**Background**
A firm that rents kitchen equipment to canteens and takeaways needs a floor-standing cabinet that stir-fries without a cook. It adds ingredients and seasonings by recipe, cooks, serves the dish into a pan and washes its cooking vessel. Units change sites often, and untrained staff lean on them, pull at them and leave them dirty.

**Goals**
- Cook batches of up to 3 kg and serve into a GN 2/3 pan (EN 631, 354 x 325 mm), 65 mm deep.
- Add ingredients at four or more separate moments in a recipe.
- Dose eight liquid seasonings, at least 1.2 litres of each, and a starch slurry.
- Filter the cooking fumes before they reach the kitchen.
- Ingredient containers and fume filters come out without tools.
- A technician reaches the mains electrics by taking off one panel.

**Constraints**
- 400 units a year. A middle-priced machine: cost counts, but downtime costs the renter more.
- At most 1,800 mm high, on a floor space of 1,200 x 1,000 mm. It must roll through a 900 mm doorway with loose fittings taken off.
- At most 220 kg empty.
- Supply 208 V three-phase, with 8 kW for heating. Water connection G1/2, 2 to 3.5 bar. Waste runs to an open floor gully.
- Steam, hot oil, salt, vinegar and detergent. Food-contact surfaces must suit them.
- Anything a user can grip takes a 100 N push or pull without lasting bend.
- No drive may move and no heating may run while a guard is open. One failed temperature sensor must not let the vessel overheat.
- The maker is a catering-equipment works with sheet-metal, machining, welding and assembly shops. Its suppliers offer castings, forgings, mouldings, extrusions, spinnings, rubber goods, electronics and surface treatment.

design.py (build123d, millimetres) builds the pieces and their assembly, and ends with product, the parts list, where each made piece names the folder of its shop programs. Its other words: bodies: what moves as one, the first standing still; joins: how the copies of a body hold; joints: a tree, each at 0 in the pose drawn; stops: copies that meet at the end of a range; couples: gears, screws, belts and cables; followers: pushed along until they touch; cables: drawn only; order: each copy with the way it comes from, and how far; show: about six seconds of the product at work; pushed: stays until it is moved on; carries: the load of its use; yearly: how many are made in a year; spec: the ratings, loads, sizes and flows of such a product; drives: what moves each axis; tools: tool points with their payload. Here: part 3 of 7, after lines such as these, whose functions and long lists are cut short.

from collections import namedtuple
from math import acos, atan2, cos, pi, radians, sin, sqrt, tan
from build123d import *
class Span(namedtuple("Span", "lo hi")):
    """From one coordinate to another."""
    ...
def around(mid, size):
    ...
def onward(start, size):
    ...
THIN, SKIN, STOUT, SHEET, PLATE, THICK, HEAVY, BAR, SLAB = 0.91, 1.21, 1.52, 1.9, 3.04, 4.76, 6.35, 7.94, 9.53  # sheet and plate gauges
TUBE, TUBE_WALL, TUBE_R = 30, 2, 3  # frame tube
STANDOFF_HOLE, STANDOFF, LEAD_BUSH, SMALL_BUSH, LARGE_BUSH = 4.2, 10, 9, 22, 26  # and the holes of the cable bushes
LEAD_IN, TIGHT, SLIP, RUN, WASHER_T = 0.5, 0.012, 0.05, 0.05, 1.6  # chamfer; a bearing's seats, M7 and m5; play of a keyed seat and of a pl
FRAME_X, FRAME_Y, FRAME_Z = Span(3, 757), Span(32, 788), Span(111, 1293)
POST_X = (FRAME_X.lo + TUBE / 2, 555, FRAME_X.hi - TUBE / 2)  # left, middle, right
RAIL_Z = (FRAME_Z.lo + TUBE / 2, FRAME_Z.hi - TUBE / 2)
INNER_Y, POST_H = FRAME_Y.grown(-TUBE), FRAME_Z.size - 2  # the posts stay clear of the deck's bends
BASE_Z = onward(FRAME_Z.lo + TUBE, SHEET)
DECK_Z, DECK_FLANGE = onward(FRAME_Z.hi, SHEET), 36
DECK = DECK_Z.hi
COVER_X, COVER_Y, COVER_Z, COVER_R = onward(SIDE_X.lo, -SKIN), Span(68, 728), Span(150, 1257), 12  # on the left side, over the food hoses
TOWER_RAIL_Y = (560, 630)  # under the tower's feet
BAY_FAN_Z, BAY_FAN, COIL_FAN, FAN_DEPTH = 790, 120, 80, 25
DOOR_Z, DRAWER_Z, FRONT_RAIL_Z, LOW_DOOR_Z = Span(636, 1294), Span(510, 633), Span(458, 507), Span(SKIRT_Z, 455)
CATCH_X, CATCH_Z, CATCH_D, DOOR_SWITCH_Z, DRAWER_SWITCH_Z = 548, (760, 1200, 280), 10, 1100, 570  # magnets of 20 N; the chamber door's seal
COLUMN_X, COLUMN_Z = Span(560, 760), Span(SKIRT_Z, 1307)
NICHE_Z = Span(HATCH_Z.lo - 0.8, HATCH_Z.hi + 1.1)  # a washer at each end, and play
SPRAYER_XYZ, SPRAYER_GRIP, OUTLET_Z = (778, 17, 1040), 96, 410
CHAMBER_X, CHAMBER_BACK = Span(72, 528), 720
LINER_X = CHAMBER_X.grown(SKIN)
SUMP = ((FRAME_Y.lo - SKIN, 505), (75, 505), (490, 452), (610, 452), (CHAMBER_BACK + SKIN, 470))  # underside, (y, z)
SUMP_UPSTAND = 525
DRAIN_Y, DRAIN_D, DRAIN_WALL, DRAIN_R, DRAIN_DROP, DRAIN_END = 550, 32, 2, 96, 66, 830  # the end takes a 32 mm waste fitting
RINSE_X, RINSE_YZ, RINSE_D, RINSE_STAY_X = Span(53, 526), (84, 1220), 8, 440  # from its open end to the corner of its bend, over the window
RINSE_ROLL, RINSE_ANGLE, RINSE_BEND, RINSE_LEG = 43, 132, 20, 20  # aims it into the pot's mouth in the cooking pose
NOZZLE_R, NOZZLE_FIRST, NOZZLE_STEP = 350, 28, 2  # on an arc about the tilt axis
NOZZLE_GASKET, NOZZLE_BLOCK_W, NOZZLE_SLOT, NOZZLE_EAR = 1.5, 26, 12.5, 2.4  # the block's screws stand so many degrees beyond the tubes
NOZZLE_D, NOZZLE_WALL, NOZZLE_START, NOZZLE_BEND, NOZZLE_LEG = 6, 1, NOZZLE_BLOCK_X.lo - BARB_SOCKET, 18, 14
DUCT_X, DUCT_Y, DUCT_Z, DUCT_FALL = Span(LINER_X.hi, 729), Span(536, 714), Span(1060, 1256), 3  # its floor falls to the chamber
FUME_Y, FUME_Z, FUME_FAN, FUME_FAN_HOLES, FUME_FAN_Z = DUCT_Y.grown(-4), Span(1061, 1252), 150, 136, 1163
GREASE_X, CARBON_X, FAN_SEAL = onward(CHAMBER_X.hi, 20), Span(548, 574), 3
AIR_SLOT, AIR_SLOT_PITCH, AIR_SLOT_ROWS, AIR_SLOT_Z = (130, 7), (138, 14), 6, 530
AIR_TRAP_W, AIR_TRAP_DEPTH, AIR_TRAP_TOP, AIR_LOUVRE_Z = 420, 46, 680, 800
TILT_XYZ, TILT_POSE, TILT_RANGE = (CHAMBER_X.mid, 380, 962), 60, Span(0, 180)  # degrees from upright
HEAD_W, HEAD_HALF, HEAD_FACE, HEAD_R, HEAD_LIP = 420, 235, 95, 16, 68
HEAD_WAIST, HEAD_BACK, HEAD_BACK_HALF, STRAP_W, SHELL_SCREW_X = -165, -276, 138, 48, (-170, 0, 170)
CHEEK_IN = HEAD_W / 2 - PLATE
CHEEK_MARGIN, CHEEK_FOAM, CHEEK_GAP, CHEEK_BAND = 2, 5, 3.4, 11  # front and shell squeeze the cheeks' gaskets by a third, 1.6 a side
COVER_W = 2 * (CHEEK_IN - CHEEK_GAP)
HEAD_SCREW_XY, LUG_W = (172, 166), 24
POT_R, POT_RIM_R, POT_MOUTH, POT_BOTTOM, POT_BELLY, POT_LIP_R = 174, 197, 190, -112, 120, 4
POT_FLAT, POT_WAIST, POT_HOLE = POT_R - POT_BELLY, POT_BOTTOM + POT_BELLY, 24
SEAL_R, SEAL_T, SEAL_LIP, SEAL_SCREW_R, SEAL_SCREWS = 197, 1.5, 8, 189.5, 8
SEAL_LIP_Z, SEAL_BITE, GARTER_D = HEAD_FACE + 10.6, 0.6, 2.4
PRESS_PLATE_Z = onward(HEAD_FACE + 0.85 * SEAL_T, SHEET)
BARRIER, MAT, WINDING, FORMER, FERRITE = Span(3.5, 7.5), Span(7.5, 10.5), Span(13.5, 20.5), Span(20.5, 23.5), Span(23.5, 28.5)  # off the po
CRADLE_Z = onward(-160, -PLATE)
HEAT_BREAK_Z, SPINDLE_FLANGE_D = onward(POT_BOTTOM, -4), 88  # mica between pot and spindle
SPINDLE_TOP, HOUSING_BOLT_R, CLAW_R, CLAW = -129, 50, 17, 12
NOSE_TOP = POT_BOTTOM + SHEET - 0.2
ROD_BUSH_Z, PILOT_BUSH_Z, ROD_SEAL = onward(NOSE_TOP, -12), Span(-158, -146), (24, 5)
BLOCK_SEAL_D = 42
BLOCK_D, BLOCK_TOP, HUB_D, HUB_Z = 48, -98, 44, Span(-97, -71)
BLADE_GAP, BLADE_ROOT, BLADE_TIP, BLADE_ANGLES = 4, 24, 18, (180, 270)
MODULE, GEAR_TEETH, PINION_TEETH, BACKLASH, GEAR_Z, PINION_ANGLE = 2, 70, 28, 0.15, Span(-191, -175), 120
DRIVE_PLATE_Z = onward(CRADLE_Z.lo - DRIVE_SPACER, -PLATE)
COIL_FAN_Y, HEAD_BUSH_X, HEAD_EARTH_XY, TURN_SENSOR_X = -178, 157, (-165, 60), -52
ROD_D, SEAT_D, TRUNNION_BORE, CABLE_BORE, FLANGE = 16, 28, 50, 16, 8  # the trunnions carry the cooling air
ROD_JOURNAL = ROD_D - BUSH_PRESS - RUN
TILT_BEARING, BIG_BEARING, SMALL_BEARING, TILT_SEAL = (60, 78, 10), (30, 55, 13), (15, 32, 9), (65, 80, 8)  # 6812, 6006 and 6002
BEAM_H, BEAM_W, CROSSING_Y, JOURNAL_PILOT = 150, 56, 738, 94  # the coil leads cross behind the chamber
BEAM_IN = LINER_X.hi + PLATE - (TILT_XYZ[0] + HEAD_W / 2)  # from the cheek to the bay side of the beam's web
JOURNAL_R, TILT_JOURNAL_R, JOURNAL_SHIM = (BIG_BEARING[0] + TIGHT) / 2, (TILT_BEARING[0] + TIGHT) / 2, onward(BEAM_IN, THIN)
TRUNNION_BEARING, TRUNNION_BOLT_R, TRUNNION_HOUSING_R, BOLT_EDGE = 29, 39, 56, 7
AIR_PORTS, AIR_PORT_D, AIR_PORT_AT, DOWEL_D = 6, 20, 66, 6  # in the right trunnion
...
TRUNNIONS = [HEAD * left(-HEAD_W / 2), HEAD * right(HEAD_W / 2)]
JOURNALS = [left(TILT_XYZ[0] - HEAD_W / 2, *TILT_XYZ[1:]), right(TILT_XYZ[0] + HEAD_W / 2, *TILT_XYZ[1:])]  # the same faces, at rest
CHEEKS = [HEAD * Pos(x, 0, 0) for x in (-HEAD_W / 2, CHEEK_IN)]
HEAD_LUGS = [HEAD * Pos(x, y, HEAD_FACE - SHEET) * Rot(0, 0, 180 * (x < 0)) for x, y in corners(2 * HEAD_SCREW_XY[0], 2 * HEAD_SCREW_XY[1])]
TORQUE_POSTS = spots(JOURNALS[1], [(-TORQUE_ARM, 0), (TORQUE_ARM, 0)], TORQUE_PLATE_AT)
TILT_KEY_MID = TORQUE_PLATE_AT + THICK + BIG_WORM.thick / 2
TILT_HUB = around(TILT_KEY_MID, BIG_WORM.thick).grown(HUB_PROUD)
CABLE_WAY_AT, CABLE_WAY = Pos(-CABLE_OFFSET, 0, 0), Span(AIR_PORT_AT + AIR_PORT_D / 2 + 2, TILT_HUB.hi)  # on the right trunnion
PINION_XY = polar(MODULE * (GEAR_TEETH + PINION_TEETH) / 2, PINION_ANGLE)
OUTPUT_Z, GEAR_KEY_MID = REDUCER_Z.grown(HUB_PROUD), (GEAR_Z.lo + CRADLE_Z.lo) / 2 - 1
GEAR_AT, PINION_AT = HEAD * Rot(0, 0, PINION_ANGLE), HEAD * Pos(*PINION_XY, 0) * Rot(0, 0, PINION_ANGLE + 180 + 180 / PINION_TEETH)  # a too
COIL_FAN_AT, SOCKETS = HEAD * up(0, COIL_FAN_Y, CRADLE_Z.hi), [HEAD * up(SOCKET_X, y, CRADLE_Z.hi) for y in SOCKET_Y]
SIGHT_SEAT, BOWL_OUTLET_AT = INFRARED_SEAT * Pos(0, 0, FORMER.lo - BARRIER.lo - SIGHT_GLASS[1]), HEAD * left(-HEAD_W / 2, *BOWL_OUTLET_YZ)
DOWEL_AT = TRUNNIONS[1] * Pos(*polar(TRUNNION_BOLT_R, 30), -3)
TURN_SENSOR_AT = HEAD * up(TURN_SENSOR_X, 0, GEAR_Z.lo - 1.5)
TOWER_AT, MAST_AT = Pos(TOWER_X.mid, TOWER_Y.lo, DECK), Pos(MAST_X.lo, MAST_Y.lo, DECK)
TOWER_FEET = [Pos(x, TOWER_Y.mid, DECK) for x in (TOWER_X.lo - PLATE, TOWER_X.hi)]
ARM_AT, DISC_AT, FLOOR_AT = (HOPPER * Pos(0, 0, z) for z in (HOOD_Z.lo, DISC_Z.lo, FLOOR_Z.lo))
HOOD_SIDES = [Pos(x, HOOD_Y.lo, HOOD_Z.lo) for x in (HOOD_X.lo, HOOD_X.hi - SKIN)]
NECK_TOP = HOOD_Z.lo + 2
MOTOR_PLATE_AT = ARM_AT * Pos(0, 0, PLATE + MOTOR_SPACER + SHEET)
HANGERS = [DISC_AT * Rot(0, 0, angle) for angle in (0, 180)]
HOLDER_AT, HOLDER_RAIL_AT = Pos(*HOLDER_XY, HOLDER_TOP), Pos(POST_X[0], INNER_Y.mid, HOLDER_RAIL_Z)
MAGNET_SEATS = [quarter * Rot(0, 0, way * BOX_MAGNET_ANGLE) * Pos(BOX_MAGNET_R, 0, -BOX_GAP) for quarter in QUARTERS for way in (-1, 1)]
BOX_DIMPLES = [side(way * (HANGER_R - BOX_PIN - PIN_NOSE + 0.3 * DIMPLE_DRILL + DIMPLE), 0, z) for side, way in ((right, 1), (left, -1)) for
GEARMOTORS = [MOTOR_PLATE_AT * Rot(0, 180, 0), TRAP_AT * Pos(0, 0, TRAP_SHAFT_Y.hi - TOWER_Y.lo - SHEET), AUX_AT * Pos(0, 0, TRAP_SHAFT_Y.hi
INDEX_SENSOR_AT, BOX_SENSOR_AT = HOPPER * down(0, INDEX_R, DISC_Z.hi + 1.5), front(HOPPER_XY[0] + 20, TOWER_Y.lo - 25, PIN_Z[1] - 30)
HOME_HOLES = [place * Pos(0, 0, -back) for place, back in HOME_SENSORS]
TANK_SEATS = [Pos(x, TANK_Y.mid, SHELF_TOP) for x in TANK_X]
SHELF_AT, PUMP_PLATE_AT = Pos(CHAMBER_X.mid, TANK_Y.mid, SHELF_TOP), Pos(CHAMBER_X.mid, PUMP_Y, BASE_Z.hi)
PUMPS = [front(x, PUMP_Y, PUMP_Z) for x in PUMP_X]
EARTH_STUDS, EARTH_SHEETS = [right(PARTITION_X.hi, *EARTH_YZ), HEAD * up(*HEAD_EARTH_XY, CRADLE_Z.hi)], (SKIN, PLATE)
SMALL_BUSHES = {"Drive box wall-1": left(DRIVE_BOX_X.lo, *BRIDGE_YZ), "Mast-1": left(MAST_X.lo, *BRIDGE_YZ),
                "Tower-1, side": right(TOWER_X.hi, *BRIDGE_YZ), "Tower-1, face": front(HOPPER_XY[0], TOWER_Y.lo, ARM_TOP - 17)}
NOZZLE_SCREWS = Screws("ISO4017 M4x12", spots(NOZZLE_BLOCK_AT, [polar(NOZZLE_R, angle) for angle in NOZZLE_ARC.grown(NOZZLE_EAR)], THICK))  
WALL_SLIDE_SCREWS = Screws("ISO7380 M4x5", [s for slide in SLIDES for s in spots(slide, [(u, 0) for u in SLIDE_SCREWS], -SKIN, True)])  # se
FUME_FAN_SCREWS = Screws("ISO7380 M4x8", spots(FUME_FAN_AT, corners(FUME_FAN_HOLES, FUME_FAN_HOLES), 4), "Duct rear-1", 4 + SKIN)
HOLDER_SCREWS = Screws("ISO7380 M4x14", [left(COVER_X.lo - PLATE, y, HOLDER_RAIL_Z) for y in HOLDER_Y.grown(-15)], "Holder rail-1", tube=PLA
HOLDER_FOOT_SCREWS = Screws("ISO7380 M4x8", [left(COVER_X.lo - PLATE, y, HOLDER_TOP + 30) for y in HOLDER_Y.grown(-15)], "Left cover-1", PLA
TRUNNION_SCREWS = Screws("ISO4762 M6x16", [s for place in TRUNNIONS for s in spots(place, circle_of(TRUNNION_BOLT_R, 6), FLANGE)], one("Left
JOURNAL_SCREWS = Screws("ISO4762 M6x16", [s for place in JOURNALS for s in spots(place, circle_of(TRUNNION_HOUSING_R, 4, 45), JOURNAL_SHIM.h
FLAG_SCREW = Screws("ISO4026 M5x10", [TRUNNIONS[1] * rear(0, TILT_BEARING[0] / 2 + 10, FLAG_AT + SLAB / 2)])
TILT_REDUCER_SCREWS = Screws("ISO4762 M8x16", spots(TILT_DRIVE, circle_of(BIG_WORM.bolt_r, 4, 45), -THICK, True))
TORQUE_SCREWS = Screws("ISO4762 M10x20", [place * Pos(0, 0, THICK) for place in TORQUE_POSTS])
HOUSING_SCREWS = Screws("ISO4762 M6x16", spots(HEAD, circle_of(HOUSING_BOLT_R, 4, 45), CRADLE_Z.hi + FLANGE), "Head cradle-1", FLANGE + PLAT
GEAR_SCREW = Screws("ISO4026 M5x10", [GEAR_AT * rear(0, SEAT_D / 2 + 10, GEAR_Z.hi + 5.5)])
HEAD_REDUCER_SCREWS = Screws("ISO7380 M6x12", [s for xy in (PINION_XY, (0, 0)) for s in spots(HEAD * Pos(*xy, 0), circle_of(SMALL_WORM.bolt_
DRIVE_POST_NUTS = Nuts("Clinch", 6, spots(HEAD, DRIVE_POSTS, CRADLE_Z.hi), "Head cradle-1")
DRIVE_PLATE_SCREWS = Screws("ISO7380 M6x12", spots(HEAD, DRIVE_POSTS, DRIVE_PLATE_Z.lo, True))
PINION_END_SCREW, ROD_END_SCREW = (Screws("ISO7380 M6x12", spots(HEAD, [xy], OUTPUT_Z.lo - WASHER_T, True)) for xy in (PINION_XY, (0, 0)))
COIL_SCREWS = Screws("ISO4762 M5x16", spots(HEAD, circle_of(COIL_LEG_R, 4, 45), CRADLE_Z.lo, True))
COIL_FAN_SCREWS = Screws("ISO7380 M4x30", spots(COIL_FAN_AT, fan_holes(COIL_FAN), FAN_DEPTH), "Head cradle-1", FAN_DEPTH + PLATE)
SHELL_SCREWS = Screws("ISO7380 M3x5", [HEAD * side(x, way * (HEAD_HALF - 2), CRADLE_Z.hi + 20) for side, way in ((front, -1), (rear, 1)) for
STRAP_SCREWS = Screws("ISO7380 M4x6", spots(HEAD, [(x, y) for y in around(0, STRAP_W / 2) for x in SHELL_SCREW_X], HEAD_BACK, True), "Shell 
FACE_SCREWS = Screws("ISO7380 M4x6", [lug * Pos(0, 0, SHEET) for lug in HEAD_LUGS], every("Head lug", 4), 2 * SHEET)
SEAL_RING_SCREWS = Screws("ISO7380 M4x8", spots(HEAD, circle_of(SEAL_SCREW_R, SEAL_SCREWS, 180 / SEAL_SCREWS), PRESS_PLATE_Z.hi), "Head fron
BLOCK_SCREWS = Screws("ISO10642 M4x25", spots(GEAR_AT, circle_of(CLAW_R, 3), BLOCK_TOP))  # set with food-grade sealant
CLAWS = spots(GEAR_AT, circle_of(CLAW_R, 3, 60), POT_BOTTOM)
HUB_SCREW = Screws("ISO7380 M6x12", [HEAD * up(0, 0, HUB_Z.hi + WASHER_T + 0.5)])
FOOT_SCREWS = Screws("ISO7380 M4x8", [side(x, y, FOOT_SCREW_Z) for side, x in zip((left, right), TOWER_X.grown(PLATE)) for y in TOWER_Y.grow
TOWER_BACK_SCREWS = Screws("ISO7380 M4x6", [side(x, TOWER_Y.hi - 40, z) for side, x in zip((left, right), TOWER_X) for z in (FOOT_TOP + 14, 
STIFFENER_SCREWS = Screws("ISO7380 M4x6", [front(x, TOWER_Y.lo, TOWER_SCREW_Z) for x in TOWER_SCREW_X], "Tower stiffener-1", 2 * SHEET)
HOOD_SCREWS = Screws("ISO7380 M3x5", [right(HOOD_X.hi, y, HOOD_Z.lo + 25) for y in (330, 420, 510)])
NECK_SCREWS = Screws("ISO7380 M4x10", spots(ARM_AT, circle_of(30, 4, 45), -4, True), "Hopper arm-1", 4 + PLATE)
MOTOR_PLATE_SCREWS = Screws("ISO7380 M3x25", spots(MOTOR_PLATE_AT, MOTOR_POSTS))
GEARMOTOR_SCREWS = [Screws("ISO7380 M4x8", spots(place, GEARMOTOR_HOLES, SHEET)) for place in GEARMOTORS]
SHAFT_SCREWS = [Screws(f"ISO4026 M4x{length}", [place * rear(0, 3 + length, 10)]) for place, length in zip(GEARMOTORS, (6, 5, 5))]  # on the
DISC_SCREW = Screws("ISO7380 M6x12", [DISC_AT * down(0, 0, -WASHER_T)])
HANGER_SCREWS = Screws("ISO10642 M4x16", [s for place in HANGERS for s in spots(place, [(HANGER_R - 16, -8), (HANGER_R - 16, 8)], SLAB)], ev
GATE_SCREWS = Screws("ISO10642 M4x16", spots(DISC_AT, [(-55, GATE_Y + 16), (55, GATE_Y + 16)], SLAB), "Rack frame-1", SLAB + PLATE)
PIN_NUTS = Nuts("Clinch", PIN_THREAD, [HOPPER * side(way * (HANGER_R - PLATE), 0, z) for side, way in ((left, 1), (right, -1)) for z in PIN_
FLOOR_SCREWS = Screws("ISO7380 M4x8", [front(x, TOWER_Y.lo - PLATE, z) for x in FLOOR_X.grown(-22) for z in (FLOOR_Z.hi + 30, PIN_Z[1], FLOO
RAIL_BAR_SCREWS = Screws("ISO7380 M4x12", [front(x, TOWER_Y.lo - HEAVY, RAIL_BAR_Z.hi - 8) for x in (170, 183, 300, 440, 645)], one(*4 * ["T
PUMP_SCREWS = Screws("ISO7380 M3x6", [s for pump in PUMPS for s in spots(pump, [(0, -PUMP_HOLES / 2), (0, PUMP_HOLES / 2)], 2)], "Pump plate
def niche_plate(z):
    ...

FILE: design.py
def make_niche_roof():
    with BuildPart() as part, datum(NICHE_ROOF_AT):
        niche_plate(onward(NICHE_Z.hi, SHEET))
        holes([SPOUT_AT], 16.5)
    return part.part


def make_sprayer_hook():
    back = COLUMN_X.hi - SPRAYER_XYZ[0]
    with BuildPart() as part:
        strip("y", around(0, 28), [(back, -28), (back, 0), (12, 0)], -PLATE)
        block((-6.5, 30), around(0, 13), (-PLATE, 0), 6, mode=CUT)
    return part.part


def make_box_holder():
    wall, half, r = COVER_X.lo - HOLDER_XY[0], HOLDER_Y.size / 2, BOX_R + 4
    with BuildPart() as part:
        rod(2 * r, (-PLATE, 0))
        block((0, r), (-r, r), (-PLATE, 0), mode=CUT)
        plate("z", (-PLATE, 0), [(0, -r), (wall - 12, -half), (wall - 12, half), (0, r)])
        strip("y", (-half, half), [(wall - 12, -PLATE), (wall, -PLATE), (wall, HOLDER_BACK_TOP - HOLDER_TOP)], PLATE)
        windows([Rot(0, 0, 45 + 90 * k) * Pos(38, 0) for k in range(4)], 12, 44, 5)  # drains
        holes([up()], 52)  # for the screws under the box's hub
        with datum(HOLDER_AT):
            drill(HOLDER_SCREWS, HOLDER_FOOT_SCREWS)
    return part.part


def make_holder_rim():
    """One of four arcs; the flaps' tabs lie between them."""
    with BuildPart() as part:
        with BuildSketch(Plane.XZ):
            with Locations((BOX_R + 1, 0)):
                Rectangle(SKIN, HOLDER_RIM, align=Align.MIN)
        revolve(axis=Axis.Z, revolution_arc=RIM_ANGLE)
    return part.part


# ================================================================ chamber
def chamber_wall(x, way, flange_end):
    """A side of the chamber, with a flange for the door seal."""
    face, sill, head, back, low = FRAME_Y.lo - SKIN, SUMP[0][1], FRAME_Z.hi - TUBE - 1, CHAMBER_BACK + 4, SUMP[2][1] - 7
    inner = INNER_Y.lo + 1
    plate("x", onward(x, way * SKIN), [(36, sill), (inner, sill), (inner, low), (back, low), (back, FRAME_Z.hi), (inner, FRAME_Z.hi), (inner, head), (36, head)])
    strip("z", (FRONT_RAIL_Z.hi + 1, DECK - DECK_FLANGE - 1), [(x, 40), (x, face), (flange_end, face)], way * SKIN)
    holes([right(x, *TILT_XYZ[1:])], 2 * TRUNNION_HOUSING_R + 18)  # welded all round to the beam
    windows([right(x, y, RAIL_Z[1] + TUBE / 2) for y in TOWER_RAIL_Y], TUBE, 2 * TUBE, TUBE_R)  # and to these rails
    drill(WALL_SLIDE_SCREWS)


def make_left_wall():
    with BuildPart() as part, datum(LEFT_WALL_AT):
        chamber_wall(CHAMBER_X.lo, -1, POST_X[0])
        with Locations(NOZZLE_SEAT_AT):
            push(nozzle_arc(NOZZLE_SLOT), "z", (0, 8), CUT)
        drill(NOZZLE_SCREWS)
        holes([RINSE_UNION_AT], RINSE_D + 0.1, (0, 25))
    return part.part


def make_right_wall():
    with BuildPart() as part, datum(RIGHT_WALL_AT):
        chamber_wall(CHAMBER_X.hi, 1, POST_X[1] + 4)
        block((CHAMBER_X.hi, LINER_X.hi), FUME_Y, FUME_Z, 2, "x", CUT)
        holes([LAMP_AT], 16.5)
        holes([PAN_SENSOR_AT], 30.5)
        holes(CATCHES, CATCH_D + 1)
        holes(GUARD_SWITCHES, 13)
    return part.part


def make_sump():
    """Floor and back of the chamber."""
    with BuildPart() as part, datum(SUMP_AT):
        strip("x", CHAMBER_X, [(SUMP[0][0], SUMP_UPSTAND), *SUMP, (SUMP[-1][0], FRAME_Z.hi)], SKIN)
        holes([SUMP_AT], DRAIN_D + 0.2)
        holes([WASH_AT], 16.5)
        windows([rear(CHAMBER_X.mid + i * AIR_SLOT_PITCH[0], CHAMBER_BACK, AIR_SLOT_Z + k * AIR_SLOT_PITCH[1]) for i in (-1, 0, 1) for k in range(AIR_SLOT_ROWS)], *AIR_SLOT, 3)
    return part.part


def make_air_trap():
    """Behind the make-up air's slots: the air comes in over its rim, and splashes run back through the lowest row.."""
    with BuildPart() as part:
        pan("y", AIR_TRAP_DEPTH, around(0, AIR_TRAP_W), (-THIN, AIR_TRAP_TOP - AIR_TRAP_AT.position.Z), -AIR_TRAP_DEPTH, THIN, "u- u+ v-")
    return part.part


def bent_tube(points, r, d, wall):
    with BuildPart() as part:
        with BuildLine() as path:
            FilletPolyline(*points, radius=r)
        with BuildSketch(Plane(points[0], z_dir=path.line % 0)):
            Circle(d / 2)
            Circle(d / 2 - wall, mode=CUT)
        sweep()
    return part.part


def make_drain_pipe():
    low = -DRAIN_DROP - DRAIN_R
    return bent_tube([(0, 0, 0), (0, 0, low), (0, DRAIN_END - DRAIN_Y, low)], DRAIN_R, DRAIN_D, DRAIN_WALL)


def make_rinse_pipe():
    """Rinses and fills the pot, and gives the cooking water."""
    return bent_tube([(0, 0, 0), (RINSE_X.size, 0, 0), RINSE_TIP.position], RINSE_BEND, RINSE_D, NOZZLE_WALL)


def make_rinse_stay():
    rail, top = INNER_Y.lo - RINSE_YZ[0], FRAME_Z.hi - 5 - RINSE_YZ[1]
    with BuildPart() as part:
        plate("x", (0, PLATE), [(rail, top), (rail + 10, top, 3), (9, 14, 3), (9, 0), (-9, 0), (rail, top - 30)])
        holes([right()], RINSE_D)
    return part.part


def nozzle_arc(width, beyond=0):
    """A band along the row of nozzle tubes, and so many degrees beyond."""
    arc = NOZZLE_ARC.grown(beyond)
    with BuildSketch(mode=Mode.PRIVATE) as band:
        with BuildLine():
            row = CenterArc((0, 0), NOZZLE_R, arc.lo, arc.size, mode=Mode.PRIVATE)
        SlotArc(row, width)
    return band.sketch


def nozzle_frame(seat, t, screw_holes):
    """Round the wall's slot, through which the barbs pass.."""
    with BuildPart() as part:
        push(nozzle_arc(NOZZLE_BLOCK_W, NOZZLE_EAR), "z", (0, t))
        push(nozzle_arc(NOZZLE_SLOT), "z", (0, t), CUT)
        with datum(seat):
            screw_holes(NOZZLE_SCREWS)
    return part.part


def make_nozzle_seat():
    return nozzle_frame(NOZZLE_SEAT_AT, THICK, tap)


def make_nozzle_gasket():
    return nozzle_frame(NOZZLE_GASKET_AT, NOZZLE_GASKET, drill)


def make_nozzle_block():
    """Carries the nozzle tubes, and comes off into the chamber with them to be cleaned.."""
    with BuildPart() as part:
        push(nozzle_arc(NOZZLE_BLOCK_W, NOZZLE_EAR), "z", (0, THICK))
        with datum(NOZZLE_BLOCK_AT):
            holes([nozzle * right() for nozzle in NOZZLES], NOZZLE_D, (0, 20))
            drill(NOZZLE_SCREWS)
    return part.part


def make_nozzle_tube():
    reach = CHAMBER_X.mid - NOZZLE_START
    return bent_tube([(0, 0, 0), (reach, 0, 0), (reach, 0, -NOZZLE_BEND - NOZZLE_LEG)], NOZZLE_BEND, NOZZLE_D, NOZZLE_WALL)


def duct_floor(x):
    """Its underside."""
    return DUCT_Z.lo + (x - DUCT_X.lo) * tan(radians(DUCT_FALL))


DUCT_OUTLINE = [(DUCT_X.lo, DUCT_Z.lo), (DUCT_X.hi, duct_floor(DUCT_X.hi)), (DUCT_X.hi, DUCT_Z.hi), (DUCT_X.lo, DUCT_Z.hi)]


def make_duct():
    """Floor and end of the fume duct. It is welded tight all round, and its filters come out into the chamber.."""
    with BuildPart() as part, datum(DUCT_AT):
        strip("y", DUCT_Y.grown(-SKIN), DUCT_OUTLINE[:3], SKIN)
    return part.part


def make_duct_roof():
    with BuildPart() as part, datum(DUCT_AT):
        block((DUCT_X.lo, DUCT_X.hi - SKIN), DUCT_Y.grown(-SKIN), onward(DUCT_Z.hi, -SKIN))
    return part.part


def make_duct_front():
    with BuildPart() as part, datum(DUCT_AT):
        plate("y", onward(DUCT_Y.lo, SKIN), DUCT_OUTLINE)
    return part.part


def make_duct_rear():
    with BuildPart() as part, datum(DUCT_AT):
        plate("y", onward(DUCT_Y.hi, -SKIN), DUCT_OUTLINE)
        holes([FUME_FAN_AT], FUME_FAN - 6)
        clinch(FUME_FAN_SCREWS)
    return part.part


def make_filter_stop():
    """The carbon cassette's foam bears on it.."""
    x, y = onward(CARBON_X.hi, SKIN), DUCT_Y.grown(-SKIN)
    z = Span(duct_floor(x.hi) + SKIN + 0.01, DUCT_Z.hi - SKIN)
    with BuildPart() as part, datum(DUCT_AT):
        block(x, y, z)
        block(x, y.grown(-14), z.grown(-14), 6, "x", CUT)
        block(x, around(y.mid, 30), onward(z.lo, 2), mode=CUT)  # lets condensate by
    return part.part


def make_tank_shelf():
    x0, x1 = Span(TANK_X[0], TANK_X[-1]).grown(TANK_W / 2 + 8)
    with BuildPart() as part, datum(SHELF_AT):
        strip("y", (INNER_Y.lo + 4, TANK_Y.hi - 6), [(x0, BASE_Z.hi), (x0, SHELF_TOP), (x1, SHELF_TOP), (x1, BASE_Z.hi)], -SHEET)
        strip("x", (x0 + 8, x1 - 8), [(TANK_Y.hi - 10, SHELF_TOP), (TANK_Y.hi, SHELF_TOP), (TANK_Y.hi, SHELF_TOP + 20)], -SHEET)  # back stop
        windows(TANK_SEATS, 16, 120, 7)  # drips fall through
    return part.part


def make_pump_plate():
    with BuildPart() as part, datum(PUMP_PLATE_AT):
        strip("x", Span(min(PUMP_X), max(PUMP_X)).grown(27), [(PUMP_Y + 30, BASE_Z.hi), (PUMP_Y, BASE_Z.hi), (PUMP_Y, PUMP_Z + 42)], -SHEET)
        holes(PUMPS, 34)
        clinch(PUMP_SCREWS)
    return part.part


def make_tank():
    inset = TANK_WALL / cos(radians(TANK_DRAFT))
    with BuildPart() as part:
        tapered(TANK_W, TANK_Y.size, 4, (TANK_H, 0), TANK_DRAFT)
        tapered(TANK_W - 2 * inset, TANK_Y.size - 2 * inset, 2, (TANK_H, TANK_WALL), TANK_DRAFT, mode=CUT)
        fillet(part.faces().filter_by(Axis.Z).sort_by(Axis.Z)[1].edges(), 1)
        fillet(part.faces().sort_by(Axis.Z)[0].edges(), 1 + TANK_WALL)
    return part.part


def make_tank_lid():
    w, h, pickup = TANK_W - 2 * TANK_WALL - 0.3, TANK_Y.size - 2 * TANK_WALL - 0.3, up(0, PICKUP_Y - TANK_Y.mid)
    with BuildPart() as part:
        block(around(0, TANK_W), around(0, TANK_Y.size), (0, 2), 6.5)
        tapered(w, h, 4.6, (0, -6), TANK_DRAFT)
        tapered(w - 2.6, h - 2.6, 3.2, (-6, 0), TANK_DRAFT, mode=CUT)
        turned([(0, 0), (4.5, 0), (4.4, -5), (0, -5)], [pickup])
        holes([pickup], 6.1)
        holes([up(0, 80)], 2)  # breather
    return part.part


# ================================================================ tilting head
def cheek_outline(inset=0):
    """One half, from the face to the back."""
    by = CHEEK_MARGIN - inset
    return [(HEAD_HALF + by, HEAD_FACE + by, HEAD_R + SHEET + by), (HEAD_HALF + by, HEAD_WAIST - by / 2, 6), (HEAD_BACK_HALF + by, HEAD_BACK - by, 6)]


def cheek(seat):
    side = cheek_outline()
    with BuildPart() as part:
        plate("x", (0, PLATE), side + [(-y, z, r) for y, z, r in side[::-1]])
        holes([right()], TILT_BEARING[0])  # locates the trunnion
        with datum(seat):
            clinch(TRUNNION_SCREWS)
            holes([DOWEL_AT], DOWEL_D + 0.1)
            holes([BOWL_OUTLET_AT], 16.5)
    return part.part


def make_left_cheek():
    return cheek(CHEEKS[0])


def make_right_cheek():
    return cheek(CHEEKS[1])


def make_cheek_gasket():
    """Half of the way round a cheek, outside cradle and lugs."""
    outer, inner = ([(0, side[0][1]), *side, (0, side[-1][1])] for side in (cheek_outline(), cheek_outline(CHEEK_BAND)))
    with BuildPart() as part:
        plate("x", around(0, CHEEK_FOAM), outer + inner[::-1])
        block(around(0, CHEEK_FOAM), around(HEAD_SCREW_XY[1], LUG_W + 2), (HEAD_LIP, HEAD_FACE - SHEET), mode=CUT)
    return part.part


def make_head_cradle():
    half, top = HEAD_HALF - 2 - SKIN, CRADLE_Z.hi + 35
    with BuildPart() as part:
        strip("x", around(0, 2 * CHEEK_IN), [(-half, top), (-half, CRADLE_Z.lo), (half, CRADLE_Z.lo), (half, top)], PLATE)
        holes([up(0, 0, CRADLE_Z.lo)], 62)
        holes([up(0, COIL_FAN_Y, CRADLE_Z.lo)], COIL_FAN - 6)
        holes([up(HEAD_BUSH_X, 0, CRADLE_Z.lo)], LARGE_BUSH)
        for x, y in corners(2 * CHEEK_IN, 2 * HEAD_HALF):  # room for the gaskets
            block(around(x, 2 * CHEEK_FOAM + 2), around(y, 42), (CRADLE_Z.lo, top), mode=CUT)
        holes([up(x, y, CRADLE_Z.lo) for x, y in (*corners(290, 330), (0, 165), (-150, 0))], 80)  # air returns, and saves weight
        with datum(HEAD):
            drill(COIL_SCREWS)
            holes(EARTH_STUDS[1:], 5)
            holes(SOCKETS, 16.5)
            clinch(HOUSING_SCREWS, DRIVE_POST_NUTS, COIL_FAN_SCREWS)
            tap(SHELL_SCREWS)
    return part.part


def make_head_lug():
    reach = CHEEK_IN - HEAD_SCREW_XY[0]
    with BuildPart() as part:
        strip("y", around(0, LUG_W), [(-10, 0), (reach, 0), (reach, -25)], -SHEET)
        with datum(HEAD_LUGS[0]):
            clinch(FACE_SCREWS)
    return part.part


def make_head_front():
    with BuildPart() as part:
        strip("x", around(0, COVER_W), [(-HEAD_HALF, HEAD_LIP), (-HEAD_HALF, HEAD_FACE), (HEAD_HALF, HEAD_FACE), (HEAD_HALF, HEAD_LIP)], -SHEET, HEAD_R)
        holes([up(0, 0, HEAD_FACE)], 2 * (POT_R + BARRIER.lo))  # its edge holds down heat sleeve and barrier
        with datum(HEAD):
            drill(FACE_SCREWS)
            clinch(SEAL_RING_SCREWS)
    return part.part


def make_head_shell():
    """One of two halves; each comes off toward the door."""
    with BuildPart() as part:
        strip("x", around(0, COVER_W), [(HEAD_HALF - 2, HEAD_LIP + 6), (HEAD_HALF - 2, HEAD_WAIST), (HEAD_BACK_HALF, HEAD_BACK), (0.3, HEAD_BACK)], -SKIN)
        with datum(HEAD):
            drill(SHELL_SCREWS, STRAP_SCREWS)
    return part.part


def make_shell_strap():
    with BuildPart() as part:
        block(around(0, COVER_W - 6), around(0, STRAP_W), onward(HEAD_BACK + SKIN, SHEET), 3)
        with datum(HEAD):
            clinch(STRAP_SCREWS)
    return part.part


def seal_section():
    """(radius, z): the side toward head and pot from the flange's rim to the lip's top, and the way back round the garter spring's groove."""
    root, lip, top = POT_R + BARRIER.lo, SEAL_LIP_Z, HEAD_FACE + SEAL_T
    inside = [(SEAL_R, HEAD_FACE), (root, HEAD_FACE), (POT_R + 0.4, lip - 1.8), (POT_R - SEAL_BITE, lip - 0.2), (POT_R - SEAL_BITE, lip + 0.2), (POT_R + 0.4, lip + 2.8)]
    return inside, [(POT_R + 3, lip + 2.8), (POT_R + 3, lip + 1.8), (POT_R + 1.2, lip + 1.2), (POT_R + 1.2, lip - 1.2), (POT_R + 2.2, lip - 2.2), (root + SEAL_T, top), (SEAL_R, top)]


def make_outer_seal():
    """A conical lip that sheds outward. Its garter spring lets it follow the spun wall by 3 each way, where size and run-out add up to 1.5; it drags with 3 N m."""
    with BuildPart() as part:
        turned(sum(seal_section(), []))
        with datum(HEAD):
            drill(SEAL_RING_SCREWS)
    return part.part


def make_press_plate():
    with BuildPart() as part:
        rod(2 * SEAL_R, PRESS_PLATE_Z)
        holes([up(0, 0, HEAD_FACE)], 2 * (POT_R + SEAL_LIP))
        with datum(HEAD):
            drill(SEAL_RING_SCREWS)
    return part.part


def make_pot():
    inner, under = POT_R - SHEET, POT_MOUTH - SHEET
    with BuildPart() as part:
        wall = [(POT_HOLE / 2, POT_BOTTOM), (POT_R, POT_BOTTOM, POT_BELLY), (POT_R, under, POT_LIP_R), (POT_RIM_R, under), (POT_RIM_R, POT_MOUTH),
                (inner, POT_MOUTH, POT_LIP_R + SHEET), (inner, POT_BOTTOM + SHEET, POT_BELLY - SHEET), (POT_HOLE / 2, POT_BOTTOM + SHEET)]
        with BuildSketch(Plane.XZ):
            add(outline(wall))
        revolve(axis=Axis.Z)
        with datum(GEAR_AT):
            holes(CLAWS, 5.1)
            drill(BLOCK_SCREWS)
    return part.part

def make_spindle():
    pilot, face, flange, seat = POT_HOLE / 2 - 0.25, HEAT_BREAK_Z.lo, SPINDLE_TOP + 5, (SEAT_D - SLIP) / 2
    bore = [(8.5, GEAR_Z.lo), (8.5, PILOT_BUSH_Z.lo), (9, PILOT_BUSH_Z.lo), (9, PILOT_BUSH_Z.hi), (9.2, PILOT_BUSH_Z.hi), (9.2, ROD_BUSH_Z.lo), (10, ROD_BUSH_Z.lo), (10, NOSE_TOP)]
    with BuildPart() as part:
        turned([(pilot, NOSE_TOP, 0.3), (pilot, face), (SPINDLE_FLANGE_D / 2, face, LEAD_IN), (SPINDLE_FLANGE_D / 2, flange, LEAD_IN), (29.95, flange), (29.95, SPINDLE_TOP + 0.5, LEAD_IN),
                (JOURNAL_R, SPINDLE_TOP + 0.5), (JOURNAL_R, CRADLE_Z.lo + 0.5, LEAD_IN), (seat, CRADLE_Z.lo + 0.5), (seat, GEAR_Z.lo, LEAD_IN), *bore])
        keyseat(SEAT_D, BIG_KEY, GEAR_KEY_MID, KEY_LENGTH["gear"])
        with datum(GEAR_AT):
            blind(CLAWS, 5, CLAW)
            tap(BLOCK_SCREWS)
    return part.part


def make_spindle_housing():
    bore, width, top = (BIG_BEARING[1] - TIGHT) / 2, BIG_BEARING[2], CRADLE_Z.hi + FLANGE
    with BuildPart() as part:
        turned([(bore, SPINDLE_TOP, LEAD_IN), (44, SPINDLE_TOP, LEAD_IN), (44, top), (56, top, LEAD_IN), (56, CRADLE_Z.hi, LEAD_IN), (30.9, CRADLE_Z.hi), (30.9, CRADLE_Z.lo, LEAD_IN),
                (bore, CRADLE_Z.lo, LEAD_IN), (bore, CRADLE_Z.lo + width), (bore - 3, CRADLE_Z.lo + width), (bore - 3, SPINDLE_TOP - width), (bore, SPINDLE_TOP - width)])
        with datum(HEAD):
            drill(HOUSING_SCREWS)
    return part.part


def make_pressing_block():
    low, bore, seat = POT_BOTTOM + SHEET, ROD_D / 2 + 0.1, ROD_SEAL[0] / 2
    with BuildPart() as part:
        turned([(bore, BLOCK_TOP), (BLOCK_D / 2, BLOCK_TOP, 0.3), (BLOCK_D / 2, low + 1.6), (BLOCK_SEAL_D / 2, low + 1.6), (BLOCK_SEAL_D / 2, low, 0.3),
                (seat, low, 0.3), (seat, low + ROD_SEAL[1]), (bore, low + ROD_SEAL[1])])  # with the seats of the rod's lip seal and of an O-ring, squeezed by a fifth
        with datum(GEAR_AT):
            drill(BLOCK_SCREWS)
    return part.part


def gear_blank(teeth, z):
    return [(MODULE * (teeth + 2) / 2, z[0]), (MODULE * (teeth + 2) / 2, z[1])]


def make_pot_gear(bore=SEAT_D):
    with BuildPart() as part:
        turned([(bore / 2, GEAR_Z.lo, LEAD_IN), *gear_blank(GEAR_TEETH, GEAR_Z), (24, GEAR_Z.hi), (24, CRADLE_Z.lo - 1.5, LEAD_IN), (19, CRADLE_Z.lo - 1.5), (19, CRADLE_Z.lo), (bore / 2, CRADLE_Z.lo, LEAD_IN)])
        push(tooth_gaps(GEAR_TEETH), "z", GEAR_Z, CUT)
        keyway(SEAT_D, BIG_KEY, (GEAR_Z.lo, CRADLE_Z.lo))
        holes(spots(up(), circle_of(-TURN_SENSOR_X - 2, 4, 45), GEAR_Z.mid), 18, (-9, 9))  # counted by the turn sensor
        with datum(GEAR_AT):
            tap(GEAR_SCREW)
    return part.part


def make_pinion_shaft():
    face, seat, end = GEAR_Z.grown(1), (SMALL_WORM.bore - SLIP) / 2, OUTPUT_Z.lo + 0.5
    with BuildPart() as part:
        turned([(0, end), (seat, end, LEAD_IN), (seat, OUTPUT_Z.hi), (11, OUTPUT_Z.hi), (11, face.lo), *gear_blank(PINION_TEETH, face), (0, face.hi)])
        push(tooth_gaps(PINION_TEETH), "z", face, CUT)
        keyseat(SMALL_WORM.bore, SMALL_KEY, OUTPUT_Z.mid, KEY_LENGTH["reducer"])
        with datum(PINION_AT):
            tap(PINION_END_SCREW)
    return part.part


def make_rod_shaft():
    seat, end, top, journal, step = (SMALL_WORM.bore - SLIP) / 2, OUTPUT_Z.lo + 0.5, HUB_Z.hi - 0.5, ROD_JOURNAL / 2, PILOT_BUSH_Z.lo - 2
    with BuildPart() as part:
        turned([(0, end), (seat, end, LEAD_IN), (seat, OUTPUT_Z.hi), (ROD_D / 2, OUTPUT_Z.hi), (ROD_D / 2, step - 1), (journal, step), (journal, HUB_Z.lo, 0.3), (seat, HUB_Z.lo), (seat, top, LEAD_IN), (0, top)])
        keyseat(SMALL_WORM.bore, SMALL_KEY, OUTPUT_Z.mid, KEY_LENGTH["reducer"])
        keyseat(SMALL_WORM.bore, SMALL_KEY, HUB_Z.mid, KEY_LENGTH["hub"])
        with datum(HEAD):
            tap(ROD_END_SCREW, HUB_SCREW)
    return part.part


def make_rod_hub():
    bore = SMALL_WORM.bore / 2
    with BuildPart() as part:
        turned([(bore, HUB_Z.lo, 0.3), (HUB_D / 2, HUB_Z.lo, LEAD_IN), (HUB_D / 2, HUB_Z.hi, 2), (bore, HUB_Z.hi, 0.3)])
        keyway(SMALL_WORM.bore, SMALL_KEY, HUB_Z)
    return part.part


def make_rod_blade():
    gap, tip, hub = SHEET + BLADE_GAP, POT_MOUTH - 30, around(HUB_Z.mid, BLADE_ROOT)
    edge, floor, belly, root = POT_R - gap, POT_BOTTOM + gap, POT_BELLY - gap, HUB_D / 2
    with BuildPart() as part:
        plate("y", around(0, BAR), [(root, hub.lo), (root + 5, hub.lo), (root + 16, floor), (edge, floor, belly), (edge, tip, 6), (edge - BLADE_TIP, tip, 6),
                                    (edge - BLADE_ROOT - 3, floor + BLADE_ROOT, belly - BLADE_ROOT - 3), (root + 28, floor + BLADE_ROOT), (root + 14, hub.hi), (root, hub.hi)])
    return part.part


def make_drive_plate():
    with BuildPart() as part:
        plate("z", DRIVE_PLATE_Z, [(-90, -62, 10), (60, -96, 10), (100, 52, 10), (-10, 124, 10), (-124, 124, 10)])
        holes(spots(up(), [(0, 0), PINION_XY], DRIVE_PLATE_Z.lo), SMALL_WORM.spigot + 0.1)  # the reducers' spigots set the gears' centres
        with datum(HEAD):
            holes([TURN_SENSOR_AT], 8, (-20, 0))  # M8 x 1
            drill(HEAD_REDUCER_SCREWS, DRIVE_PLATE_SCREWS)
    return part.part


def trunnion(tail):
    """Hollow, for the cooling air and the leads."""
    pilot, rim, land = TILT_BEARING[0] / 2 - 0.1, TRUNNION_BOLT_R + BOLT_EDGE, TILT_SEAL[0] / 2
    turned([(TRUNNION_BORE / 2, -3, 2), (pilot, -3, LEAD_IN), (pilot, 0), (rim, 0, LEAD_IN), (rim, FLANGE, LEAD_IN), (land, FLANGE), (land, TRUNNION_BEARING, LEAD_IN), (TILT_JOURNAL_R, TRUNNION_BEARING), *tail])
    with datum(TRUNNIONS[1]):
        drill(TRUNNION_SCREWS)


def make_left_trunnion():
    end = TRUNNION_BEARING + TILT_BEARING[2] + 2
    with BuildPart() as part:
        trunnion([(TILT_JOURNAL_R, end, LEAD_IN), (TRUNNION_BORE / 2, end, 2)])
    return part.part


def make_right_trunnion(cable_way=True):
    """Its narrow end takes the NMRV063's hollow output, 25 H8, with a key DIN 6885 A 8 x 7."""
    hub, seat, back, (floor, end), way = TILT_HUB, (BIG_WORM.bore - SLIP) / 2, TORQUE_PLATE_AT - 2, CABLE_WAY, CABLE_BORE / 2
    with BuildPart() as part:
        trunnion([(TILT_JOURNAL_R, back, LEAD_IN), (17, back), (17, hub.lo - 1.5, LEAD_IN), (seat, hub.lo - 1.5), (seat, end, LEAD_IN), (0, end), (0, floor), (TRUNNION_BORE / 2, floor)])
        if cable_way:
            turned([(0, floor), (way, floor), (way, end - LEAD_IN), (way + LEAD_IN, end), (0, end)], [CABLE_WAY_AT], CUT)
        holes([Rot(0, 0, 360 * k / AIR_PORTS) * right(0, 0, AIR_PORT_AT) for k in range(AIR_PORTS)], AIR_PORT_D, (20, 40))
        keyseat(BIG_WORM.bore, BIG_KEY, TILT_KEY_MID, KEY_LENGTH["tilt"])
        with datum(TRUNNIONS[1]):
            holes([DOWEL_AT], DOWEL_D, (0, 12))
    return part.part


def make_trunnion_housing():
    bore, shoulder, pilot, nose = (TILT_BEARING[1] - TIGHT) / 2, TRUNNION_BEARING + TILT_BEARING[2], JOURNAL_PILOT / 2 - 0.1, BEAM_IN - 4.25
    flange, rim, seal = onward(JOURNAL_SHIM.hi, FLANGE), TRUNNION_HOUSING_R + BOLT_EDGE, TILT_SEAL[1] / 2
    with BuildPart() as part:
        turned([(seal, nose, LEAD_IN), (pilot, nose, LEAD_IN), (pilot, flange.lo), (rim, flange.lo, LEAD_IN), (rim, flange.hi, LEAD_IN), (45, flange.hi), (45, shoulder + 4, 1),
                (bore - 3, shoulder + 4, LEAD_IN), (bore - 3, shoulder), (bore, shoulder), (bore, TRUNNION_BEARING - 2, LEAD_IN), (seal, TRUNNION_BEARING - 2)])
        with datum(JOURNALS[1]):
            drill(JOURNAL_SCREWS)
    return part.part


def make_journal_shim():
    """Its gauge is chosen to suit the welded frame, so that the tilt bearings aren't clamped.."""
    with BuildPart() as part:
        rod(2 * (TRUNNION_HOUSING_R + BOLT_EDGE), JOURNAL_SHIM)
        holes([up()], JOURNAL_PILOT + 0.5, JOURNAL_SHIM)
        with datum(JOURNALS[1]):
            drill(JOURNAL_SCREWS)
    return part.part


def make_tilt_flag():
    """Its lobe faces the home sensor when the pot is upright.."""
    with BuildPart() as part:
        z = onward(FLAG_AT, SLAB)
        rod(TILT_BEARING[0] + 20, z)
        block(around(0, 20), (-FLAG_R, 0), z, 3)
        holes([up()], TILT_BEARING[0] + 0.2, z)
        with datum(TRUNNIONS[1]):
            tap(FLAG_SCREW)
    return part.part


def make_torque_post():
    with BuildPart() as part:
        rod(TORQUE_POST_D, (BEAM_IN - TORQUE_PLATE_AT, 0))
        with datum(TORQUE_POSTS[0]):
            tap(TORQUE_SCREWS)
    return part.part


def make_torque_plate():
    end, half = TORQUE_ARM + 16, BIG_WORM.bolt_r + 6
    with BuildPart() as part:
        side = [(end, -18, 8), (end, 18, 8), (half, half, 20), (-half, half, 20)]
        plate("z", onward(TORQUE_PLATE_AT, THICK), side + [(-x, -y, r) for x, y, r in side])
        holes([up(0, 0, TORQUE_PLATE_AT)], BIG_WORM.spigot + 0.1)
        with datum(JOURNALS[1]):
            drill(TILT_REDUCER_SCREWS, TORQUE_SCREWS)
    return part.part


# ================================================================ feeder
def make_tower():
    (x0, x1), (y0, y1) = TOWER_X, TOWER_Y
    with BuildPart() as part, datum(TOWER_AT):
        strip("z", (DECK, TOWER_TOP - 2.5), [(x0, y1), (x0, y0), (x1, y0), (x1, y1)], SHEET)
        block(BAFFLE_X.grown(14), around(y0, 8), (DECK, DECK + GUIDE_H + 2), mode=CUT)  # the baffle slides through
        block(around(BAFFLE_SCREW_XZ[0], 44), around(y0, 8), (DECK, BAFFLE_SCREW_XZ[1] + 18), mode=CUT)
        holes([SMALL_BUSHES["Tower-1, side"], SMALL_BUSHES["Tower-1, face"]], SMALL_BUSH)
        holes([GEARMOTORS[1]], 15)
        holes([BOX_SENSOR_AT], LEAD_BUSH, (-40, 0))
        holes(HOME_HOLES[:1], 8.5)
        under, top = y1 - SKIN - 0.3, TOWER_TOP - 2.5
        plate("x", TOWER_X, [(under, CAP_TAIL - 1), (y1 + 1, CAP_TAIL - 1), (y1 + 1, TOWER_TOP), (y0 + 40, TOWER_TOP), (y0 + 40, top), (under, top, CAP_R)], CUT)
        drill(TOWER_BACK_SCREWS, STIFFENER_SCREWS, GEARMOTOR_SCREWS[1])
        clinch(FOOT_SCREWS, FLOOR_SCREWS, RAIL_BAR_SCREWS)
    return part.part


def make_tower_cap():
    face = TOWER_Y.lo - SKIN
    with BuildPart() as part, datum(TOWER_AT):
        strip("x", TOWER_X, [(face, CAP_EDGE), (face, TOWER_TOP), (TOWER_Y.mid, TOWER_TOP)], -SKIN)
        strip("x", TOWER_X, [(TOWER_Y.mid, TOWER_TOP), (TOWER_Y.hi, TOWER_TOP), (TOWER_Y.hi, CAP_TAIL)], -SKIN, CAP_R)
        block(ARM_X.grown(0.3), around(face, 8), (CAP_EDGE, ARM_TOP + 1), mode=CUT)
    return part.part


def make_tower_back():
    (x0, x1), lip = TOWER_X.grown(-SHEET), TOWER_Y.hi - 52
    with BuildPart() as part, datum(TOWER_AT):
        strip("z", (BAFFLE_COVER_TOP + 1, CAP_TAIL - 1), [(x0, lip), (x0, TOWER_Y.hi), (x1, TOWER_Y.hi), (x1, lip)], -SHEET)
        clinch(TOWER_BACK_SCREWS)
    return part.part


def make_tower_stiffener():
    """Backs the tower's face where the arm bears on it.."""
    face, top = TOWER_Y.lo + SHEET, TOWER_SCREW_Z + 17
    with BuildPart() as part, datum(TOWER_AT):
        strip("x", TOWER_X.grown(-4), [(face, TOWER_SCREW_Z - 10), (face, top), (face + 34, top)], -SHEET)
        clinch(STIFFENER_SCREWS)
    return part.part


def make_tower_foot():
    with BuildPart() as part:
        half, high = TOWER_Y.size / 2 - 4, FOOT_TOP - DECK
        plate("x", (0, PLATE), [(-half, 0), (half, 0), (half, high, 4), (-half, high, 4)])
        with datum(TOWER_FEET[0]):
            drill(FOOT_SCREWS)
    return part.part


def make_deflector():
    with BuildPart() as part, datum(TOWER_AT):
        strip("x", (BAFFLE_SCREW_XZ[0] + 23, TOWER_X.hi - 4), [(TOWER_Y.lo, FOOT_TOP + 19), (TOWER_Y.lo, FOOT_TOP), (TOWER_Y.lo - 40, DECK + GUIDE_H + 3)], -SKIN)
        block(TOWER_X.grown(-4), onward(TOWER_Y.lo, -SKIN), (FOOT_TOP + 4, RAIL_BAR_Z.lo - 1))
    return part.part


def make_hopper_arm():
    x0, x1 = ARM_X
    with BuildPart() as part, datum(ARM_AT):
        strip("y", (HOOD_Y.lo + 3, TOWER_Y.lo), [(x0, ARM_TOP), (x0, HOOD_Z.lo), (x1, HOOD_Z.lo), (x1, ARM_TOP)], PLATE)
        holes([ARM_AT], 38)
        holes([INDEX_SENSOR_AT], 8, (-40, 0))  # M8 x 1
        clinch(NECK_SCREWS)
        tap(MOTOR_PLATE_SCREWS, HOOD_SCREWS)
    return part.part


def make_hood():
    with BuildPart() as part, datum(ARM_AT):
        strip("x", HOOD_X.grown(-SKIN), [(HOOD_Y.lo, HOOD_Z.lo), (HOOD_Y.lo, HOOD_Z.hi), (HOOD_Y.hi, HOOD_Z.hi), (HOOD_Y.hi, TOWER_TOP + 0.3)], -SKIN, HOOD_R - SKIN)
    return part.part


def hood_side(seat):
    step, ledge = TOWER_Y.lo - SKIN - 0.3 - HOOD_Y.lo, TOWER_TOP + 0.3 - HOOD_Z.lo
    with BuildPart() as part:
        plate("x", (0, SKIN), [(0, 0), (step, 0), (step, ledge), (HOOD_Y.size, ledge), (HOOD_Y.size, HOOD_Z.size, HOOD_R), (0, HOOD_Z.size, HOOD_R)])
        with datum(seat):
            drill(HOOD_SCREWS)
    return part.part


def make_hood_left():
    return hood_side(HOOD_SIDES[0])


def make_hood_right():
    return hood_side(HOOD_SIDES[1])


def make_hopper_neck():
    bore, width, top, low = (SMALL_BEARING[1] - TIGHT) / 2, SMALL_BEARING[2], NECK_TOP - HOOD_Z.lo, NECK_BOTTOM - HOOD_Z.lo
    with BuildPart() as part:
        turned([(bore, top, LEAD_IN), (18.9, top, LEAD_IN), (18.9, 0), (37, 0, LEAD_IN), (37, -4, LEAD_IN), (NECK_D / 2, -4), (NECK_D / 2, low, LEAD_IN),
                (bore, low, LEAD_IN), (bore, low + width + 0.2), (bore - 2, low + width + 0.2), (bore - 2, top - width), (bore, top - width)])  # the lower outer ring clears its shoulder
        with datum(ARM_AT):
            drill(NECK_SCREWS)
    return part.part


def make_hopper_spindle():
    journal, collar, top, end = (SMALL_BEARING[0] + TIGHT) / 2, NECK_TOP - HOOD_Z.lo, 21, DISC_Z.lo + 0.5 - HOOD_Z.lo
    with BuildPart() as part:
        turned([(0, end), (journal, end, LEAD_IN), (journal, collar), (10, collar, 0.3), (10, top, LEAD_IN), (0, top)])
        blind([up(0, 0, top)], 8, 13)
        for way in (-1, 1):
            block(onward(way * DISC_FLATS / 2, way * 5), around(0, 20), onward(end, SLAB), mode=CUT)
        with datum(ARM_AT):
            tap(DISC_SCREW)
            holes(SHAFT_SCREWS[0].places, 4, (-8, 3))  # M4
    return part.part


def make_motor_plate():
    with BuildPart() as part:
        block(around(0, 74), (-43, 68), (-SHEET, 0), 5)
        holes([up()], 15)
        with datum(MOTOR_PLATE_AT):
            drill(GEARMOTOR_SCREWS[0], MOTOR_PLATE_SCREWS)
    return part.part


def make_rack_disc():
    with BuildPart() as part:
        with BuildSketch():
            Circle(DISC_D / 2)
            with Locations((0, INDEX_R)):
                Circle(7, mode=CUT)  # for the index sensor
        extrude(amount=SLAB)
        with BuildSketch():
            Circle(SMALL_BEARING[0] / 2 + 0.1)
            Rectangle(DISC_FLATS + 0.1, 20, mode=Mode.INTERSECT)
        extrude(amount=SLAB, mode=CUT)
        with datum(DISC_AT):
            drill(HANGER_SCREWS, GATE_SCREWS)
    return part.part


def make_rack_hanger():
    with BuildPart() as part:
        strip("y", around(0, HANGER_W), [(HANGER_R - 25, 0), (HANGER_R, 0), (HANGER_R, HANGER_BOTTOM - DISC_Z.lo)], -PLATE)
        with datum(HANGERS[0]):
            clinch(HANGER_SCREWS, PIN_NUTS)
    return part.part


def make_rack_frame():
    with BuildPart() as part:
        strip("x", around(0, GATE_W), [(GATE_Y, GATE_BOTTOM - DISC_Z.lo), (GATE_Y, 0), (GATE_Y + 26, 0)], -PLATE)
        windows([front(0, GATE_Y, GATE_WINDOW_Z.mid - DISC_Z.lo)], GATE_WINDOW, GATE_WINDOW_Z.size, 6)
        with datum(DISC_AT):
            clinch(GATE_SCREWS)
    return part.part


def make_rack_grip():
    with BuildPart() as part:
        Cylinder(GRIP_D / 2, GRIP_Z.size, align=(Align.CENTER, Align.CENTER, Align.MIN))
    return part.part


def make_rack_ledge():
    with BuildPart() as part:
        block(LEDGE_X, around(0, BOX_EAR[1]), (-PLATE, 0), 2)
    return part.part


def make_rack_stop():
    """The box slides in up to two of these, and the sprung pins then drop into its dimples.."""
    with BuildPart() as part:
        rod(GRIP_D, (0, round(-GATE_Y - PLATE - sqrt(BOX_R ** 2 - (GRIP_X - GRIP_D / 2) ** 2), 1)))
    return part.part


def box_r(z):
    """The box's outside, which widens upward."""
    return BOX_R - (BOX_H - z) * tan(radians(DRAFT))


def pyramid(half, high, mode):
    loft([Pos(0, 0, z) * oblong(around(0, 2 * (half - z)), around(0, 2 * (half - z))).face() for z in (0, high)], mode=mode)


def box_cells():
    """The four compartments, and over them the recess for the ring."""
    lean, recess = tan(radians(DRAFT)), RING_D / 2 + 0.3
    with BuildPart(mode=Mode.PRIVATE) as cells:
        turned([(0, 0), (box_r(0) - BOX_WALL, 0), (BOX_R - BOX_WALL, BOX_H), (0, BOX_H)])
        with Locations(Rot(0, 0, 45), Rot(0, 0, 135)):
            plate("x", around(0, 2 * BOX_R), [(way * (BOX_WEB / 2 + (BOX_H - z) * lean), z) for way, z in ((-1, 0), (1, 0), (1, BOX_H), (-1, BOX_H))], CUT)
        pyramid(BOX_HUB, BOX_HUB_H, CUT)
        with Locations(MAGNET_SEATS):
            tapered(*MAGNET_BOSS, (BOX_GAP, 6), DRAFT, (MAGNET_BOSS_OUT, 0), CUT)
        turned([(0, BOX_H - RING_SUNK), (recess, BOX_H - RING_SUNK), (recess + RING_SUNK * lean, BOX_H), (0, BOX_H)])
    return cells.part


def magnet_pockets(places, depth):
    turned([(0, 0), (CATCH_D / 2 + 0.1, 0), (CATCH_D / 2 + 0.05, depth), (0, depth)], places, CUT)


def make_ingredient_box(drilled=True):
    """Filled at the bench; a gasketed flap shuts each compartment below."""
    bosses, boss_h = spots(up(), HUB_BOSSES), BOX_HUB - HUB_WALL - HUB_BOSSES[1][0]
    with BuildPart() as part:
        turned([(0, 0), (box_r(0), 0), (BOX_R, BOX_H), (0, BOX_H)])
        tapered(2 * BOX_EAR[0], BOX_EAR[1], 4, (BOX_H, BOX_H - BOX_WALL), DRAFT)
        pyramid(BOX_HUB - HUB_WALL, BOX_HUB_H - HUB_WALL + 1, CUT)
        turned([(0, -BOX_GAP), (2.9, -BOX_GAP), (3.15, boss_h + 4), (0, boss_h + 4)], bosses)
        turned([(0, -BOX_GAP), (1.75, -BOX_GAP), (2.1, BOX_HUB_H), (0, BOX_HUB_H)])  # the gate's stem, which steadies the hub plate
        add(box_cells(), mode=CUT)
        turned([(0, -BOX_GAP), (1.25, -BOX_GAP), (1.08, boss_h - 2), (0, boss_h - 2)], bosses, CUT)
        holes(MAGNET_SEATS, BOX_MAGNET_D - 0.08, (0, 4))
        if drilled:
            blind(BOX_DIMPLES, DIMPLE_DRILL, DIMPLE)
    return part.part


def make_hub_plate():
    side = around(0, 2 * (PIVOT_R - PIVOT_CLEAR))
    with BuildPart() as part:
        block(side, side, BOX_FLAP_Z, 2)
        holes(spots(up(), HUB_BOSSES), 3.2)
    return part.part


def sector(start, r, seam):
    """A compartment's plan, from so far off the axis out to a radius."""
    with BuildSketch(mode=Mode.PRIVATE) as sketch:
        Circle(r)
        Polygon((start, seam - start), (2 * r, seam - 2 * r), (2 * r, 2 * r - seam), (start, start - seam), align=None, mode=Mode.INTERSECT)
    return sketch.sketch
